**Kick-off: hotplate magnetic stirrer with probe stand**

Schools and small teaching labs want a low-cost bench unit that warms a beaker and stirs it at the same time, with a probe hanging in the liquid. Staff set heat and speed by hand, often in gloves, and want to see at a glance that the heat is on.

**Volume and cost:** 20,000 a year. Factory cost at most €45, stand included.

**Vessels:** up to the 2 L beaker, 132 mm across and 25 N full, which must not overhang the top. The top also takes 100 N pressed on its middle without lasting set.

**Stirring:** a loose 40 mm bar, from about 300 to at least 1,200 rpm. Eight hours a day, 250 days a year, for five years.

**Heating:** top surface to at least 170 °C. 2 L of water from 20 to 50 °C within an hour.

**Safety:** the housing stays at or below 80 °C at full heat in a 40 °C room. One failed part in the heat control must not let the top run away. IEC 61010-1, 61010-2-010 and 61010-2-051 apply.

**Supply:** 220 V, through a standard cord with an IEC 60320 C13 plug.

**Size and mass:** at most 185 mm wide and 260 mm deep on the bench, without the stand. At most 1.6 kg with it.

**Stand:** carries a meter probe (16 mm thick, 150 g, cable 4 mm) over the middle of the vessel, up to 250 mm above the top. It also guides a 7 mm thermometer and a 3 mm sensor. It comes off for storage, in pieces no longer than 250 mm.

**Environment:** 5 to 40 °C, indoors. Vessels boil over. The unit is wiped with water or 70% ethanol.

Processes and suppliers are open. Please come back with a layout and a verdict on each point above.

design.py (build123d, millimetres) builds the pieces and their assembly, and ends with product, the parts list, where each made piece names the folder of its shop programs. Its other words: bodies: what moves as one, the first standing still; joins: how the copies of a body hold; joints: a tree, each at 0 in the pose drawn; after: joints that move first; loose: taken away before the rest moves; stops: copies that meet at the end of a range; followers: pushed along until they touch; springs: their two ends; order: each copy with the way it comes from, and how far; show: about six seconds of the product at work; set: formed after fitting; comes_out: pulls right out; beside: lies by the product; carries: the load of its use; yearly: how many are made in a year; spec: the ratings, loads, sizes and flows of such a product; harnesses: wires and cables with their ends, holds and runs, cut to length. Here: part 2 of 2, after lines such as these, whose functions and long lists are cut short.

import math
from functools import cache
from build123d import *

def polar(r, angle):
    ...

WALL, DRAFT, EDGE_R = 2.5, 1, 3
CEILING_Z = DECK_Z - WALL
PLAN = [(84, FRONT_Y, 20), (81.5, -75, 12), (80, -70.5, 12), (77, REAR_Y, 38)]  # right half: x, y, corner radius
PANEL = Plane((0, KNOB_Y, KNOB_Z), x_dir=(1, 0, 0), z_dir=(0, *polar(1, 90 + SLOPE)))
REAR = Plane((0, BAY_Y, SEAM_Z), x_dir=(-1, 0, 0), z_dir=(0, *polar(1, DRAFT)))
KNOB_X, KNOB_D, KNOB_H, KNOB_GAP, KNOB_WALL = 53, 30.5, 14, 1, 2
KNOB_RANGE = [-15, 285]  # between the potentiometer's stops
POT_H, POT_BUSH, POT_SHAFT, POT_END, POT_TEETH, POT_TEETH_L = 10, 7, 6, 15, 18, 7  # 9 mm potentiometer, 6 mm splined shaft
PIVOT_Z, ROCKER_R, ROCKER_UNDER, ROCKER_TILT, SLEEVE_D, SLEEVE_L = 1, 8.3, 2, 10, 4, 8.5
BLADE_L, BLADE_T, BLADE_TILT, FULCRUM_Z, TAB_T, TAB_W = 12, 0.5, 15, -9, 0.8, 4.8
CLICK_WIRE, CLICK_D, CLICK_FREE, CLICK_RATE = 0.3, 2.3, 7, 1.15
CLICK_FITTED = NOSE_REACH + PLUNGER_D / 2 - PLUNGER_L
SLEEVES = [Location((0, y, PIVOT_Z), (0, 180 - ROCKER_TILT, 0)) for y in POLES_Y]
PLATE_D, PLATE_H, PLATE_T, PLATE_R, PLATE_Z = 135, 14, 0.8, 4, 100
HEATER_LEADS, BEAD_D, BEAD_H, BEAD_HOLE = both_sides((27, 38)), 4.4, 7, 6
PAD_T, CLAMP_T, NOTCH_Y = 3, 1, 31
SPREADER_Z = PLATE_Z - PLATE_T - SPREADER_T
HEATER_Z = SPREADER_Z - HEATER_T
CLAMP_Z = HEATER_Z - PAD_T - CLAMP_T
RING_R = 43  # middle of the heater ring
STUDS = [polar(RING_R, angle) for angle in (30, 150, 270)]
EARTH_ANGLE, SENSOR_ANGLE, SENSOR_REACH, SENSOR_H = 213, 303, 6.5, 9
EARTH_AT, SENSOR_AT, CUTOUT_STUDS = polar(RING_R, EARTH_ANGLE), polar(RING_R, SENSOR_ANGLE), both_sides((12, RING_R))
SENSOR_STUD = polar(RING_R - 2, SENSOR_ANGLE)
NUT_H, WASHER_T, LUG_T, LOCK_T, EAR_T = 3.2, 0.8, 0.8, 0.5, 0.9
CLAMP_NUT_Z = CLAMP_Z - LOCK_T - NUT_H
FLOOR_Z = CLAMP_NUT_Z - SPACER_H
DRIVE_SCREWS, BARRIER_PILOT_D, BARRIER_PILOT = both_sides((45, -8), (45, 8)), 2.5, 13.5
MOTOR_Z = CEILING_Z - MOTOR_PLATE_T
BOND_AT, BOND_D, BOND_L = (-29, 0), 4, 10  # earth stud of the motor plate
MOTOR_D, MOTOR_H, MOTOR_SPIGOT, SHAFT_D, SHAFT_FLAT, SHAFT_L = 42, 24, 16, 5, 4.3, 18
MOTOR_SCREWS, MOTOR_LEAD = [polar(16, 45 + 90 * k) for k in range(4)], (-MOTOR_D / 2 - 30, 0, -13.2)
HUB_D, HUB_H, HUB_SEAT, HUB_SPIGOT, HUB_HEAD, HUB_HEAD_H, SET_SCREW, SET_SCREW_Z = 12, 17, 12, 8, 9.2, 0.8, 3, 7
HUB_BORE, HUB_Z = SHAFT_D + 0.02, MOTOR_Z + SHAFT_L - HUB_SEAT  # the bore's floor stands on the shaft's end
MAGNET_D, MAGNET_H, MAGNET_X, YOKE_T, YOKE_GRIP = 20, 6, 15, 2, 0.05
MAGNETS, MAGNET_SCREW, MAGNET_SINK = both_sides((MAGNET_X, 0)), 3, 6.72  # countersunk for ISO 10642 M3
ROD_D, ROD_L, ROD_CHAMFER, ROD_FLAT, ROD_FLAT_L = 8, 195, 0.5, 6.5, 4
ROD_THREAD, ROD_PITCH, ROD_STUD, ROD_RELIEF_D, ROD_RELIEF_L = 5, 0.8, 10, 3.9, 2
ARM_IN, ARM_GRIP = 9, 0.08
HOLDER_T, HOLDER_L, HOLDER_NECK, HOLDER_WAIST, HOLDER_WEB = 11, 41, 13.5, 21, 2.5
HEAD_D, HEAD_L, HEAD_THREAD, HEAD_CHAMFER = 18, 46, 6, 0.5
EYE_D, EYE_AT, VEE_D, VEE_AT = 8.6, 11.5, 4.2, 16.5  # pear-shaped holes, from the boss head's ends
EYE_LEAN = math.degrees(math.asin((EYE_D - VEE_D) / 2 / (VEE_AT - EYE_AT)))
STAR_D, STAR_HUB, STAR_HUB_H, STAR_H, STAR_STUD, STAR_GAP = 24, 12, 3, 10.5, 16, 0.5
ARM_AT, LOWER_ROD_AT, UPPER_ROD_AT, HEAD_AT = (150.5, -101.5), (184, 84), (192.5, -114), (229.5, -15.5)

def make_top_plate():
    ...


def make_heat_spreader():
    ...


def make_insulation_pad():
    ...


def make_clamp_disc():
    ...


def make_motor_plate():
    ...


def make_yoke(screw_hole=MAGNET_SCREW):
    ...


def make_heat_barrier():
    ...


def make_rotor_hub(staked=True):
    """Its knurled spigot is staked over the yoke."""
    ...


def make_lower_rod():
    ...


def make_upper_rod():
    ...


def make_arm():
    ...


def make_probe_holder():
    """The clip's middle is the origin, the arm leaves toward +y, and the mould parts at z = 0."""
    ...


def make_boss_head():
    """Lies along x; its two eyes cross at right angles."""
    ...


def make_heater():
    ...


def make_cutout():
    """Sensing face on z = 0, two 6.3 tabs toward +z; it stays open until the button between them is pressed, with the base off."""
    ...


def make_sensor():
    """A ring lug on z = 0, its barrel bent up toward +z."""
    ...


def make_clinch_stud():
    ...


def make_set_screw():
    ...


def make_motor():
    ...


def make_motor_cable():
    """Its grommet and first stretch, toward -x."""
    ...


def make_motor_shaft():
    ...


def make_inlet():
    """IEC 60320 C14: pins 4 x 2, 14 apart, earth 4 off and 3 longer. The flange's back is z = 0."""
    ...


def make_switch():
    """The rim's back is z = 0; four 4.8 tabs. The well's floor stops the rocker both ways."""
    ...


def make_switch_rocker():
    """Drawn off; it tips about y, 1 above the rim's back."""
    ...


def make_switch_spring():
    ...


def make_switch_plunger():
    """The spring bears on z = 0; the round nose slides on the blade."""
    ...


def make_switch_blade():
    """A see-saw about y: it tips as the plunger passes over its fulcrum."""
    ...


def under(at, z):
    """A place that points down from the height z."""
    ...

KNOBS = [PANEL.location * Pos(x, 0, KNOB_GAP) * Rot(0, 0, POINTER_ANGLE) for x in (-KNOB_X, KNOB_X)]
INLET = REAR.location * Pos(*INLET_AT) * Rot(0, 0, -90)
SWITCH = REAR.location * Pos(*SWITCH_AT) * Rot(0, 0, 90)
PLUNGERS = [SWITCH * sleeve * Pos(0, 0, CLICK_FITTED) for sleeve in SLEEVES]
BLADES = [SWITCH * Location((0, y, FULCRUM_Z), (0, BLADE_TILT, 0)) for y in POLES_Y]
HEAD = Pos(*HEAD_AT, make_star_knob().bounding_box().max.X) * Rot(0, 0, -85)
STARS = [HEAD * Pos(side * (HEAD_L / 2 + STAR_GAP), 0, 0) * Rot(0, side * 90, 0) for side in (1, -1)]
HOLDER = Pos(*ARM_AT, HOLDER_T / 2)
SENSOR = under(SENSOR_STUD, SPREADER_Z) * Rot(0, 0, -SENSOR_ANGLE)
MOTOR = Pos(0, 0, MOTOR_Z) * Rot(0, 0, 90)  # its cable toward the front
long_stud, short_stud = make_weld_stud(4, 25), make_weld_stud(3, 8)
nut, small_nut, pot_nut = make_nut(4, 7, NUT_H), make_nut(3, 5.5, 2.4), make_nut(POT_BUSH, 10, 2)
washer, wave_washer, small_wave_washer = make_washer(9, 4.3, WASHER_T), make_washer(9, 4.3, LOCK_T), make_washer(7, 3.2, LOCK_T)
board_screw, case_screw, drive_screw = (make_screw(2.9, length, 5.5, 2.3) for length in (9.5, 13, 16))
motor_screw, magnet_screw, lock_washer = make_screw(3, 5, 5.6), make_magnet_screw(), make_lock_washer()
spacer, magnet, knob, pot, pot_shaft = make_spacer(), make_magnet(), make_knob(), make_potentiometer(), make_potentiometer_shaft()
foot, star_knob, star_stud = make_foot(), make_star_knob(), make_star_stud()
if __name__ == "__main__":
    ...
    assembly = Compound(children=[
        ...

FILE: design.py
        INLET * make_inlet(),  # Mains inlet-1
        SWITCH * make_switch(),  # Mains switch-1
        SWITCH * make_switch_rocker(),  # Mains switch rocker-1
        *[SWITCH * sleeve * make_switch_spring() for sleeve in SLEEVES],  # Mains switch spring
        *[place * make_switch_plunger() for place in PLUNGERS],  # Mains switch plunger
        *[place * make_switch_blade() for place in BLADES],  # Mains switch contact blade
        Pos(0, 0, PLATE_Z) * make_top_plate(),  # Top plate-1
        *[under(at, PLATE_Z - PLATE_T) * long_stud for at in STUDS],  # Plate stud
        under(EARTH_AT, PLATE_Z - PLATE_T) * long_stud,  # Earth stud-1
        *[under(at, PLATE_Z - PLATE_T) * short_stud for at in (*CUTOUT_STUDS, SENSOR_STUD)],  # Short stud
        Pos(0, 0, SPREADER_Z) * make_heat_spreader(),  # Heat spreader-1
        Pos(0, 0, HEATER_Z) * make_heater(),  # Heater-1
        Pos(0, 0, CLAMP_Z + CLAMP_T) * make_insulation_pad(),  # Insulation pad-1
        Pos(0, 0, CLAMP_Z) * make_clamp_disc(),  # Clamp disc-1
        *[under(at, CLAMP_Z) * wave_washer for at in (*STUDS, EARTH_AT)],  # Wave washer
        *[under(at, CLAMP_Z - LOCK_T) * nut for at in (*STUDS, EARTH_AT)],  # Nut
        under(EARTH_AT, CLAMP_NUT_Z - LUG_T) * lock_washer,  # Lock washer-1
        under(EARTH_AT, CLAMP_NUT_Z - LUG_T - LOCK_T) * nut,  # Nut-5
        under((0, RING_R), SPREADER_Z) * make_cutout(),  # Thermal cut-out-1
        *[under(at, SPREADER_Z - EAR_T) * small_wave_washer for at in CUTOUT_STUDS],  # Small wave washer
        *[under(at, SPREADER_Z - EAR_T - LOCK_T) * small_nut for at in CUTOUT_STUDS],  # Small nut
        SENSOR * make_sensor(),  # Temperature sensor-1
        SENSOR * Pos(0, 0, LUG_T) * small_wave_washer,  # Small wave washer-3
        SENSOR * Pos(0, 0, LUG_T + LOCK_T) * small_nut,  # Small nut-3
        *[Pos(*at, FLOOR_Z) * spacer for at in STUDS],  # Spacer
        Pos(0, 0, 0) * make_heat_barrier(),  # Heat barrier-1
        *[under(at, FLOOR_Z - WALL) * washer for at in STUDS],  # Washer
        *[under(at, FLOOR_Z - WALL - WASHER_T) * wave_washer for at in STUDS],  # Wave washer
        *[under(at, FLOOR_Z - WALL - WASHER_T - LOCK_T) * nut for at in STUDS],  # Nut
        Pos(0, 0, MOTOR_Z) * make_motor_plate(),  # Motor plate-1
        under(BOND_AT, CEILING_Z) * make_clinch_stud(),  # Bonding stud-1
        under(BOND_AT, MOTOR_Z - LUG_T) * lock_washer,  # Lock washer-2
        under(BOND_AT, MOTOR_Z - LUG_T - LOCK_T) * nut,  # Nut-9
        *[under(at, MOTOR_Z) * drive_screw for at in DRIVE_SCREWS],  # Drive screw
        MOTOR * make_motor(),  # Motor-1
        MOTOR * make_motor_cable(),  # Motor cable-1
        Pos(0, 0, MOTOR_Z) * make_motor_shaft(),  # Motor shaft-1
        *[Pos(*at, CEILING_Z) * motor_screw for at in MOTOR_SCREWS],  # Motor screw
        Pos(0, 0, HUB_Z) * make_rotor_hub(),  # Rotor hub-1
        Location((SHAFT_FLAT - SHAFT_D / 2 + 4, 0, HUB_Z + SET_SCREW_Z), (0, 90, 0)) * make_set_screw(),  # Set screw-1
        Pos(0, 0, HUB_Z + HUB_H) * make_yoke(),  # Yoke-1
        *[Pos(*at, HUB_Z + HUB_H + YOKE_T) * magnet for at in MAGNETS],  # Magnet
        *[Pos(*at, HUB_Z + HUB_H + YOKE_T + MAGNET_H) * magnet_screw for at in MAGNETS],  # Magnet screw
        Location((*LOWER_ROD_AT, ROD_D / 2), (90, 0, 0)) * make_lower_rod(),  # Lower rod-1
        Location((*UPPER_ROD_AT, ROD_D / 2), (-90, 0, 0)) * make_upper_rod(),  # Upper rod-1
        HOLDER * make_probe_holder(),  # Probe holder-1
        HOLDER * Location((0, HOLDER_L - ARM_IN, 0), (-90, 0, 0)) * make_arm(),  # Arm-1
        HEAD * make_boss_head(),  # Boss head-1
        *[place * star_knob for place in STARS],  # Star knob
        *[place * star_stud for place in STARS],  # Star knob stud
    ])


# The product


def copies(name, count, first=1):
    return [f"{name}-{k}" for k in range(first, first + count)]


def at(place, *point):
    return list((place * Pos(*point)).position)


def way(place, *vector):
    return list((place * Pos(*vector)).position - place.position)


def thread(male, d, pitch, start, end, x=0, y=0):
    return {"male": male, "d": d, "pitch": pitch, "from": [x, y, start], "to": [x, y, end]}


def put(names, side, travel=40):
    return {"put": [names] if isinstance(names, str) else names, "from": side, "travel": travel}


def unit(name, material, finish, grams, *threads):
    return {"bought": name, "material": material, "finish": finish, "grams": grams, **({"threads": list(threads)} if threads else {})}


ABOVE, BELOW, FACE, BACK = [0, 0, 1], [0, 0, -1], list(PANEL.z_dir), list(-PANEL.z_dir)
VOLTS, WATTS = 220, 120
BRUSHLESS = "fan motor 12 V 10 W, brushless, 42 x 24, shaft 5 mm"  # driver inside, speed by 0 to 5 V
ROCKER = f"rectangular rocker switch 21 x 24, cut-out 19.2 x 22, 2-pole, 6 A, 3 N; its springs: wire {CLICK_WIRE}, free length {CLICK_FREE}, {CLICK_RATE} N/mm"
POT = "PCB potentiometer 9 mm, 10k linear, M7 bush, splined shaft 15"
STAR = "flat star knob 24, M6x16 stud"
POT_THREAD = thread(True, POT_BUSH, 0.75, POT_H + 0.5, POT_H + 5)
STAR_OUT = 360 * (STAR_STUD + 1)  # off its thread
STAR_TIGHT = 360 * (STAR_STUD - STAR_GAP - EYE_AT + ROD_D / 2 - (EYE_D - ROD_D) / 2 / math.sin(math.radians(EYE_LEAN)))  # on the rod in the vee
ROD_HOME = 360 * ROD_STUD / ROD_PITCH
AMPS = WATTS / VOLTS
SWITCH_INSIDE = [f"Mains switch {part}-{k}" for part in ("spring", "plunger", "contact blade") for k in (1, 2)]


def socket(board, ref, **more):
    return {"board": board, "ref": ref, **more}


def spade(on, width, place, *point):
    return {"on": on, "by": f"spade {width}", "at": at(place, *point), "out": way(place, 0, 0, -1)}


def ring(on, point, out):
    return {"on": on, "by": "ring M4", "at": list(point), "out": out, "row": BELOW}


def lead(on, point, out, **more):
    return {"on": on, "by": "lead", "at": list(point), "out": out, **more}


CUTOUT = Pos(0, RING_R, SPREADER_Z)
HOT_UNIT, LAST = "Nut-8", "Board screw-4"
HARNESSES = [
    {"name": "Earth", "after": "Nut-4",
     "ends": {"plate": ring("Earth stud-1", (*EARTH_AT, CLAMP_NUT_Z), [*polar(1, EARTH_ANGLE + 95), 0]),
              "motor": ring("Bonding stud-1", (*BOND_AT, MOTOR_Z), [-1, 0, 0]) | {"after": "Drive screw-4"},  # both wires in one crimp
              "inlet": spade("Mains inlet-1", 6.3, INLET, 0, 7, -28) | {"after": LAST}},
     "runs": [["plate", 90, [-24, -38, 76], [-28, -32, 54], [-44, -14, 44], "motor"], ["motor", 75, [-46, 12, 44], [-24, 36, 40], "inlet"]],
     "wires": [["PE", f"{end}.1", "motor.1", "0.75 mm2 PTFE green-yellow"] for end in ("inlet", "plate")]},
    *[{"name": f"Inlet {net}", "after": LAST,
       "ends": {"inlet": spade("Mains inlet-1", 6.3, INLET, 7 * side, 3, -28), "switch": spade("Mains switch-1", 4.8, SWITCH, 7, pole, -17)},
       "runs": [["inlet", length, via, "switch"]], "wires": [[net, "inlet.1", "switch.1", f"0.5 mm2 {colour}", AMPS]]}
      for net, colour, side, pole, length, via in (("L_IN", "brown", -1, -5.5, 65, [-3, 42, 47]), ("N_IN", "blue", 1, 5.5, 85, [2, 34, 38]))],
    {"name": "Mains", "after": LAST,
     "ends": {"live": spade("Mains switch-1", 4.8, SWITCH, 0, -5.5, -17), "neutral": spade("Mains switch-1", 4.8, SWITCH, 0, 5.5, -17),
              "board": socket("Power board-1", "J1", keyed="white housing")},
     "holds": {"y": {"at": [26, 48, 24], "along": [0.3, -0.5, -0.8]}},
     "runs": [["live", 28, "y"], ["neutral", 26, "y"], ["y", 42, [36, 35, 13], "board"]],
     "wires": [["L", "live.1", "board.2", "0.5 mm2 brown", AMPS], ["N", "neutral.1", "board.1", "0.5 mm2 blue", AMPS]]},
    # At the cut-out the receptacles are bare nickel-plated steel; the heater's leads and all sleeves are glass fibre
    {"name": "Heater", "after": HOT_UNIT,
     "ends": {"cut-out": spade("Thermal cut-out-1", 6.3, CUTOUT, 6, 0, -18), "heater": lead("Heater-1", (*HEATER_LEADS[1], HEATER_Z - BEAD_H), BELOW),
              "board": socket("Power board-1", "J2", keyed="red housing", after=LAST)},
     "holds": {"y": {"at": [20, 32, 46], "along": [0.3, -0.4, -0.85]}},
     "runs": [{"via": via, "cover": "white sleeve"} for via in (["cut-out", 29, "y"], ["heater", 46, "y"], ["y", 80, [30, 19, 17], [54, 17, 11], "board"])],
     "wires": [["HOT", "board.1", "cut-out.1", "AWG20 PTFE red", AMPS], ["N", "heater.1", "board.2", "AWG20 PTFE white", AMPS]]},
    {"name": "Heater link", "after": HOT_UNIT,
     "ends": {"heater": lead("Heater-1", (*HEATER_LEADS[0], HEATER_Z - BEAD_H), BELOW), "cut-out": spade("Thermal cut-out-1", 6.3, CUTOUT, -6, 0, -18)},
     "runs": [{"via": ["heater", 55, [-16, 40, 57], "cut-out"], "cover": "white sleeve"}],
     "wires": [["LINK", "cut-out.1", "heater.1", "AWG20 PTFE white", AMPS]]},
    {"name": "Motor", "after": LAST,
     "ends": {"motor": lead("Motor cable-1", at(MOTOR, *MOTOR_LEAD), [0, -1, 0], row=[1, 0, 0], pitch=1.3), "board": socket("Power board-1", "J3")},
     "runs": [["motor", 80, [8, -60, 34], [26, -50, 18], "board"]],
     "wires": [[net, f"board.{k}", f"motor.{k}", f"AWG26 {colour}", amps]
               for k, (net, colour, amps) in enumerate((("+12V", "red", 0.83), ("GND", "black", 0.83), ("SPEED", "blue", 0.001)), 1)]},
    {"name": "Sensor", "after": LAST,
     "ends": {"sensor": lead("Temperature sensor-1", at(SENSOR, SENSOR_REACH, 0, SENSOR_H), BELOW, row=[1, 0, 0], pitch=1.2), "board": socket("Panel board-1", "J2")},
     "runs": [{"via": ["sensor", 110, [23, -40, 55], [24, -58, 34], [29, -72, 22], "board"], "cover": "twisted"}],
     "wires": [["SENSE", "sensor.1", "board.1", "AWG26 PTFE white", 0.002], ["GND", "sensor.2", "board.2", "AWG26 PTFE red", 0.002]]},
    {"name": "Panel", "after": LAST,
     "ends": {"panel": socket("Panel board-1", "J1"), "power": socket("Power board-1", "J4")},
     "runs": [["panel", 50, [51, -68, 18], "power"]],
     "wires": [[net, f"power.{k}", f"panel.{k}", f"AWG26 {colour}", 0.04]
               for k, (net, colour) in enumerate((("+12V", "red"), ("GND", "black"), ("SPEED", "blue"), ("HEAT", "yellow")), 1)]},
]

product = {
    "name": "Hotplate magnetic stirrer, 2 L, 120 W",
    "yearly": 20000,
    "pieces": {
        "Housing": {"folder": "housing", "material": "PC-ABS V0", "finish": "#e6e4e4 plastic"},
        "Base": {"folder": "base", "material": "PC-ABS V0", "finish": "#3a3b3f plastic"},
        "Overlay": {"folder": "overlay", "material": "polyester film", "finish": "#2b2f38 plastic"},
        "Lamp window": {"folder": "lamp_window", "material": "polyester film", "finish": "clear"},
        "Knob": {"folder": "knob", "material": "ABS", "finish": "#e6e4e4 plastic"},
        "Top plate": {"folder": "top_plate", "material": "stainless steel 304", "finish": "#ececf2 paint"},  # white vitreous enamel
        "Heat spreader": {"folder": "heat_spreader", "material": "aluminium 1050-H14", "finish": "aluminium"},
        "Insulation pad": {"folder": "insulation_pad", "material": "mica sheet", "finish": "grey"},  # rigid board: it takes no set and sheds no fibre
        "Clamp disc": {"folder": "clamp_disc", "material": "stainless steel 304", "finish": "stainless steel"},
        "Spacer": {"folder": "spacer", "material": "ceramic steatite", "finish": "white ceramic"},
        "Heat barrier": {"folder": "heat_barrier", "material": "PPS-GF40", "finish": "#38383c plastic"},
        "Motor plate": {"folder": "motor_plate", "material": "galvanised steel DX51D", "finish": "zinc steel"},
        "Rotor hub": {"folder": "rotor_hub", "material": "brass C260", "finish": "brass", "set": True},
        "Yoke": {"folder": "yoke", "material": "steel DC01", "finish": "zinc steel"},
        "Panel board": {"folder": "panel_board", "material": "FR4", "finish": "green circuit board"},
        "Power board": {"folder": "power_board", "material": "FR4", "finish": "green circuit board"},
        "Lower rod": {"folder": "lower_rod", "material": "stainless steel 303", "finish": "stainless steel"},
        "Upper rod": {"folder": "upper_rod", "material": "stainless steel 303", "finish": "stainless steel"},
        "Arm": {"folder": "arm", "material": "stainless steel 303", "finish": "stainless steel"},
        "Probe holder": {"folder": "probe_holder", "material": "PP", "finish": "#2b2f36 plastic"},
        "Boss head": {"folder": "boss_head", "material": "aluminium 6061-T6", "finish": "black anodised aluminium"},
        "Heater": unit("mica ring heater 220 V 120 W, 120 x 52 x 1.5, with leads", "mica and nichrome", "grey", 28),
        "Thermal cut-out": unit("ceramic bimetal disc thermal cut-out, 230 C, opens when hot, reset by hand, 10 A", "steatite ceramic", "white ceramic", 8),
        "Temperature sensor": unit("Pt1000 temperature sensor in a ring lug for M3, 260 C, PTFE leads", "stainless steel", "stainless steel", 1),
        "Motor": unit(BRUSHLESS, "aluminium and copper", "aluminium", 100, *[thread(False, 3, 0.5, 0, -4, x, y) for x, y in MOTOR_SCREWS]),
        "Motor cable": unit(BRUSHLESS, "copper wire in pvc", "black", 2),
        "Motor shaft": unit(BRUSHLESS, "steel", "steel", 5.7),
        "Magnet": unit("neodymium disc magnet 20 x 6, countersunk for M3, N38UH, 180 C", "magnet NdFeB", "nickel", 13.6),  # opposite poles up
        "Heat potentiometer": unit(POT, "zinc steel", "zinc steel", 3.4, POT_THREAD),
        "Speed potentiometer": unit(POT, "zinc steel", "zinc steel", 3.4, POT_THREAD),
        "Heat potentiometer shaft": unit(POT, "aluminium", "aluminium", 1.1),
        "Speed potentiometer shaft": unit(POT, "aluminium", "aluminium", 1.1),
        "Bush nut": unit("panel nut M7x0.75, 10 across flats", "nickel brass", "nickel", 0.7, thread(False, POT_BUSH, 0.75, 0, 2)),
        "Red LED": unit("LED 3 mm red, on a spacer", "epoxy", "#7a1f1c plastic", 0.3),
        "Green LED": unit("LED 3 mm green, on a spacer", "epoxy", "#2f5a35 plastic", 0.3),
        "Mains inlet": unit("IEC appliance inlet C14, 10 A, with fuse 5 x 20 T1A, snap-in, 2 mm panel", "pa6", "black plastic", 17),
        "Mains switch": unit(ROCKER, "pa66", "black plastic", 4.3),
        "Mains switch rocker": unit(ROCKER, "pa66", "black plastic", 1.6),
        "Mains switch spring": unit(ROCKER, "spring steel", "steel", 0.04),
        "Mains switch plunger": unit(ROCKER, "pa66", "white plastic", 0.02),
        "Mains switch contact blade": unit(ROCKER, "silver-plated brass", "silver", 0.24),
        "Foot": unit("self-adhesive rubber foot 16 x 5, 4 kg", "polyurethane", "black rubber", 0.9),
        "Star knob": unit(STAR, "pa6, glass-filled", "black plastic", 3.5),
        "Star knob stud": unit(STAR, "zinc steel", "zinc steel", 5, thread(True, HEAD_THREAD, 1, 0, -STAR_STUD)),
        "Plate stud": unit("weld stud M4 x 25, ISO 13918 PT, stainless A2", "stainless steel 304", "stainless steel", 2.2, thread(True, 4, 0.7, 2, 25)),
        "Earth stud": unit("weld stud M4 x 25, ISO 13918 PT, stainless A2", "stainless steel 304", "stainless steel", 2.2, thread(True, 4, 0.7, 2, 25)),
        "Short stud": unit("weld stud M3 x 8, ISO 13918 PT, stainless A2", "stainless steel 304", "stainless steel", 0.45, thread(True, 3, 0.5, 2, 8)),
        "Bonding stud": {"bought": "STUD M4x10"},
        "Lock washer": unit("toothed lock washer M4, DIN 6797 A, stainless A2", "stainless steel 304", "stainless steel", 0.1),
        "Nut": {"bought": "ISO4032 M4", "finish": "stainless steel"},
        "Small nut": {"bought": "ISO4032 M3", "finish": "stainless steel"},
        "Washer": {"bought": "ISO7089 M4", "finish": "stainless steel"},
        "Wave washer": {"bought": "DIN137 M4", "finish": "stainless steel"},  # pressed flat: four keep the heater clamped as it warms and cools, three the barrier
        "Small wave washer": {"bought": "DIN137 M3", "finish": "stainless steel"},
        "Motor screw": {"bought": "ISO7045 M3x5", "finish": "stainless steel"},
        "Magnet screw": {"bought": "ISO10642 M3x8", "finish": "stainless steel"},
        "Set screw": {"bought": "ISO4026 M3x4"},
        "Drive screw": {"bought": "TAPPING 2.9x16"},
        "Board screw": {"bought": "TAPPING 2.9x9.5"},
        "Case screw": {"bought": "TAPPING 2.9x13"},
    },
    "bodies": {
        "frame": ["Housing-1"],
        "rotor": ["Motor shaft-1", "Rotor hub-1", "Set screw-1", "Yoke-1", *copies("Magnet", 2), *copies("Magnet screw", 2)],
        "heat knob": ["Knob-1", "Heat potentiometer shaft-1"],
        "speed knob": ["Knob-2", "Speed potentiometer shaft-1"],
        "rocker": ["Mains switch rocker-1", *copies("Mains switch spring", 2)],
        **{f"{part} {k}": [f"Mains switch {part}-{k}"] for part in ("plunger", "contact blade") for k in (1, 2)},
        "clamp": ["Boss head-1"],
        "rod screw": ["Star knob-1", "Star knob stud-1"],
        "arm screw": ["Star knob-2", "Star knob stud-2"],
    },
    "joins": [
        *[[stud, "Top plate-1", "weld"] for stud in (*copies("Plate stud", 3), "Earth stud-1", *copies("Short stud", 3))],  # capacitor discharge
        *[[part, "Panel board-1", "solder"] for part in ("Heat potentiometer-1", "Speed potentiometer-1", "Red LED-1", "Green LED-1")],
        *[[screw, "Yoke-1", "glue"] for screw in copies("Magnet screw", 2)],  # threadlocker, so that they need only be snug in the brittle magnets
        ["Set screw-1", "Rotor hub-1", "glue"], *[[screw, "Motor-1", "glue"] for screw in copies("Motor screw", 4)],  # threadlocker
        *[[foot, "Base-1", "glue"] for foot in copies("Foot", 4)],
        ["Rotor hub-1", "Yoke-1", "stake"], ["Overlay-1", "Housing-1", "glue"], ["Lamp window-1", "Overlay-1", "glue"],
        ["Arm-1", "Probe holder-1", "press"], ["Bonding stud-1", "Motor plate-1", "press"],
        ["Knob-1", "Heat potentiometer shaft-1", "press"], ["Knob-2", "Speed potentiometer shaft-1", "press"],
        ["Mains inlet-1", "Housing-1", "snap"], ["Mains switch-1", "Housing-1", "snap"],
    ],
    "joints": [
        {"name": "stir", "type": "hinge", "on": "frame", "moves": "rotor", "at": [0, 0, MOTOR_Z], "axis": ABOVE},
        {"name": "heat", "type": "hinge", "on": "frame", "moves": "heat knob", "at": at(KNOBS[0], 0, 0, 0), "axis": BACK, "range": KNOB_RANGE},
        {"name": "speed", "type": "hinge", "on": "frame", "moves": "speed knob", "at": at(KNOBS[1], 0, 0, 0), "axis": BACK, "range": KNOB_RANGE},
        {"name": "mains", "type": "hinge", "on": "frame", "moves": "rocker", "at": at(SWITCH, 0, 0, PIVOT_Z), "axis": way(SWITCH, 0, 1, 0), "range": [0, 2 * ROCKER_TILT]},
        *[{"name": f"plunger {k}", "type": "slide", "on": "rocker", "moves": f"plunger {k}", "at": at(place, 0, 0, 0), "axis": way(place, 0, 0, -1),
           "range": [0, 1]} for k, place in enumerate(PLUNGERS, 1)],
        *[{"name": f"contact blade {k}", "type": "hinge", "on": "frame", "moves": f"contact blade {k}", "at": at(place, 0, 0, 0), "axis": way(place, 0, -1, 0),
           "range": [0, 2 * BLADE_TILT]} for k, place in enumerate(BLADES, 1)],
        {"name": "pick up", "type": "slide", "on": "frame", "moves": "clamp", "at": at(HEAD, 0, 0, 0), "axis": ABOVE, "range": [0, 60], "loose": True},
        *[{"name": name, "type": "screw", "on": "clamp", "moves": name, "at": at(place, 0, 0, 0), "axis": way(place, 0, 0, 1), "pitch": 1,
           "range": [-360 * STAR_GAP, STAR_OUT], "comes_out": True, "after": {"pick up": 60}} for name, place in zip(("rod screw", "arm screw"), STARS)],
    ],
    "stops": [*[{"joint": name, "at": -360 * STAR_GAP, "between": [knob, "Boss head-1"]} for name, knob in (("rod screw", "Star knob-1"), ("arm screw", "Star knob-2"))],
              *[{"joint": "mains", "at": end, "between": ["Mains switch rocker-1", "Mains switch-1"]} for end in (0, 2 * ROCKER_TILT)]],
    "followers": [*[{"joint": f"plunger {k}", "between": [f"Mains switch plunger-{k}", f"Mains switch contact blade-{k}"], "toward": -1} for k in (1, 2)],
                  *[{"joint": f"contact blade {k}", "between": [f"Mains switch contact blade-{k}", f"Mains switch plunger-{k}"], "toward": 1} for k in (1, 2)]],
    "springs": [{"copy": f"Mains switch spring-{k}", "from": ["rocker", at(place, 0, 0, -CLICK_FITTED)], "to": [f"plunger {k}", at(place, 0, 0, 0)]}
                for k, place in enumerate(PLUNGERS, 1)],
    "beside": ["Lower rod-1", "Upper rod-1", "Arm-1", "Probe holder-1", *copies("Star knob", 2)],
    "carries": [{"on": ["Top plate-1"], "newtons": 30}],
    "order": [
        {"group": "hot unit", "steps": [
            {"put": ["Top plate-1"]},
            put([*copies("Plate stud", 3), "Earth stud-1", *copies("Short stud", 3)], BELOW),
            put("Heat spreader-1", BELOW), put("Temperature sensor-1", BELOW), put("Thermal cut-out-1", BELOW),
            put(copies("Small wave washer", 3), BELOW), put(copies("Small nut", 3), BELOW),
            put("Heater-1", BELOW), put("Insulation pad-1", BELOW), put("Clamp disc-1", BELOW),
            put(copies("Wave washer", 4), BELOW), put(copies("Nut", 4), BELOW), put("Lock washer-1", BELOW), put("Nut-5", BELOW),
            put(copies("Spacer", 3), BELOW), put("Heat barrier-1", BELOW), put(copies("Washer", 3), BELOW),
            put(copies("Wave washer", 3, 5), BELOW), put(copies("Nut", 3, 6), BELOW)]},
        {"group": "rotor", "steps": [{"put": ["Yoke-1"]}, put("Rotor hub-1", BELOW), put(copies("Magnet", 2), ABOVE), put(copies("Magnet screw", 2), ABOVE)]},
        {"group": "drive", "steps": [
            {"put": ["Motor plate-1"]}, put("Bonding stud-1", ABOVE), put(["Motor-1", "Motor cable-1", "Motor shaft-1"], BELOW),
            put(copies("Motor screw", 4), ABOVE), put("@rotor", ABOVE), put("Set screw-1", [1, 0, 0], 60)]},
        {"group": "panel", "steps": [
            {"put": ["Panel board-1"]}, put(["Heat potentiometer-1", "Heat potentiometer shaft-1"], FACE),
            put(["Speed potentiometer-1", "Speed potentiometer shaft-1"], FACE), put(["Red LED-1", "Green LED-1"], FACE)]},
        {"put": ["Housing-1"]},
        put("@panel", BACK, 80), put("Lamp window-1", FACE), put("Overlay-1", FACE), put(copies("Bush nut", 2), FACE), put(copies("Knob", 2), FACE),
        put("@hot unit", ABOVE), put("@drive", BELOW, 80), put(copies("Drive screw", 4), BELOW, 60), put("Lock washer-2", BELOW), put("Nut-9", BELOW),
        put("Mains inlet-1", list(REAR.z_dir)), put(["Mains switch-1", "Mains switch rocker-1", *SWITCH_INSIDE], list(REAR.z_dir)),
        put("Power board-1", BELOW), put(copies("Board screw", 4), BELOW),
        put("Base-1", BELOW, 50), put(copies("Case screw", 4), BELOW, 60), put(copies("Foot", 4), BELOW),
        put(["Lower rod-1", "Upper rod-1", "Probe holder-1", "Boss head-1"], ABOVE, 120), put("Arm-1", [0, 1, 0]),
        *[put([f"Star knob-{k}", f"Star knob stud-{k}"], way(place, 0, 0, 1)) for k, place in enumerate(STARS, 1)],
    ],
    "harnesses": HARNESSES,
    "spec": {
        "volts": VOLTS, "watts": WATTS, "rpm": 1500, "grams": 1400, "size": [None, None, PLATE_Z], "hot": {"Heater-1": 235},  # 40 over the plate, whose knob ends at 195
        "mates": [["Mains inlet-1", "C14"]],
        "wetted": [], "meets": ["water", "ethanol"], "range_c": [5, 40],
        "loads": [{"on": "Top plate-1", "newtons": 100, "way": BELOW}, {"joint": "stir", "newton_metres": 0.033}],
        "work": [{"drive": "stir", "by": "motor", "out": "stir", "travel": 360, "newtons": 13, "rated": 33}],  # drag of the bar and of eddy currents in the spreader

        "acts": [
            {"act": "lift", "mate": "bench", "grip": "Housing-1", "at": [PLAN[2][0], -20, 40], "curve": [[0, 0], [1, 11.5], [100, 11.5]], "source": "worked"},
            {"act": "screw the rods together", "mate": "M5 rod", "grip": "Upper rod-1", "at": [UPPER_ROD_AT[0], 0, ROD_D], "hold": "Lower rod-1",
             "by": ["thread and shoulder, hand tight"], "curve": [[0, 5], [ROD_HOME - 30, 5], [ROD_HOME, 300]], "source": "worked"},
            {"act": "stand the rod in the lug", "mate": "8 mm rod", "grip": "Lower rod-1", "at": [LOWER_ROD_AT[0], 0, ROD_D], "hold": "Housing-1",
             "by": ["ribs of the slit socket"], "curve": [[0, -0.7], [3, 0], [4, 8], [22, 50], [22.5, 60]], "source": "worked"},
            {"act": "pick up the boss head", "joint": "pick up", "from": 0, "to": 60, "grip": "Boss head-1", "at": at(HEAD, 0, HEAD_D / 2, 0),
             "curve": [[0, 0.35], [60, 0.35]], "source": "worked"},
            {"act": "open a star screw for the rod", "joint": "rod screw", "from": 0, "to": 9 * 360, "grip": "Star knob-1", "at": at(STARS[0], 0, 0, STAR_H - 4),
             "hold": "Boss head-1", "by": [["Star knob stud-1", "Boss head-1"]], "curve": [[0, 5], [9 * 360, 5]], "source": "worked"},
            {"act": "tighten it on the rod", "joint": "rod screw", "from": 9 * 360, "to": STAR_TIGHT, "grip": "Star knob-1", "at": at(STARS[0], 0, 0, STAR_H - 4),
             "hold": "Boss head-1", "by": ["the rod in the vee, hand tight"], "curve": [[9 * 360, 5], [STAR_TIGHT + 30, 5], [STAR_TIGHT, 400]], "source": "worked"},
            {"act": "plug in the mains cord", "mate": "IEC 60320 C13 plug", "hold": "Housing-1", "grip": "Mains inlet-1", "at": at(INLET, 0, 5, 3),
             "by": ["contact springs of the plug"], "curve": [[0, 0], [3, 12], [6, 35], [16, 30]], "source": "worked"},
            {"act": "stand a full vessel on the plate", "mate": "beaker 2000", "hold": "Housing-1", "at": [0, 0, PLATE_Z],
             "by": ["its weight"], "curve": [[0, -25], [50, -25]], "source": "worked"},
            {"act": "key press", "joint": "mains", "from": 0, "to": 20, "grip": "Mains switch rocker-1", "at": at(SWITCH, 6.5, 0, 4.5), "hold": "Housing-1",
             "by": [*copies("Mains switch spring", 2), *[[f"Mains switch plunger-{k}", f"Mains switch contact blade-{k}"] for k in (1, 2)]],
             "curve": [[0, 0], [0.5, 3], [7, 2.8], [10, 1], [13, -0.6], [19.5, -1], [20, 3]], "source": "worked"},
            *[{"act": f"set the {name}", "joint": name, "from": KNOB_RANGE[0], "to": KNOB_RANGE[1], "grip": knob, "at": at(place, KNOB_D / 2, 0, KNOB_H / 2), "hold": "Housing-1",
               "by": ["grease"], "curve": [[KNOB_RANGE[0], 14], [0, 10], [KNOB_RANGE[1] - 2, 10], [KNOB_RANGE[1], 60]], "source": "worked"}
              for name, knob, place in (("speed", "Knob-2", KNOBS[1]), ("heat", "Knob-1", KNOBS[0]))],
        ],
    },
    "show": [
        {"move": {"mains": 20}, "seconds": 0.4}, {"move": {"speed": 150, "stir": 720}, "seconds": 1.4}, {"light": True, "seconds": 0.3},
        {"move": {"heat": 200, "stir": 2160}, "seconds": 1.4, "steady": True}, {"move": {"stir": 5040}, "seconds": 2.5, "steady": True},
    ],
}
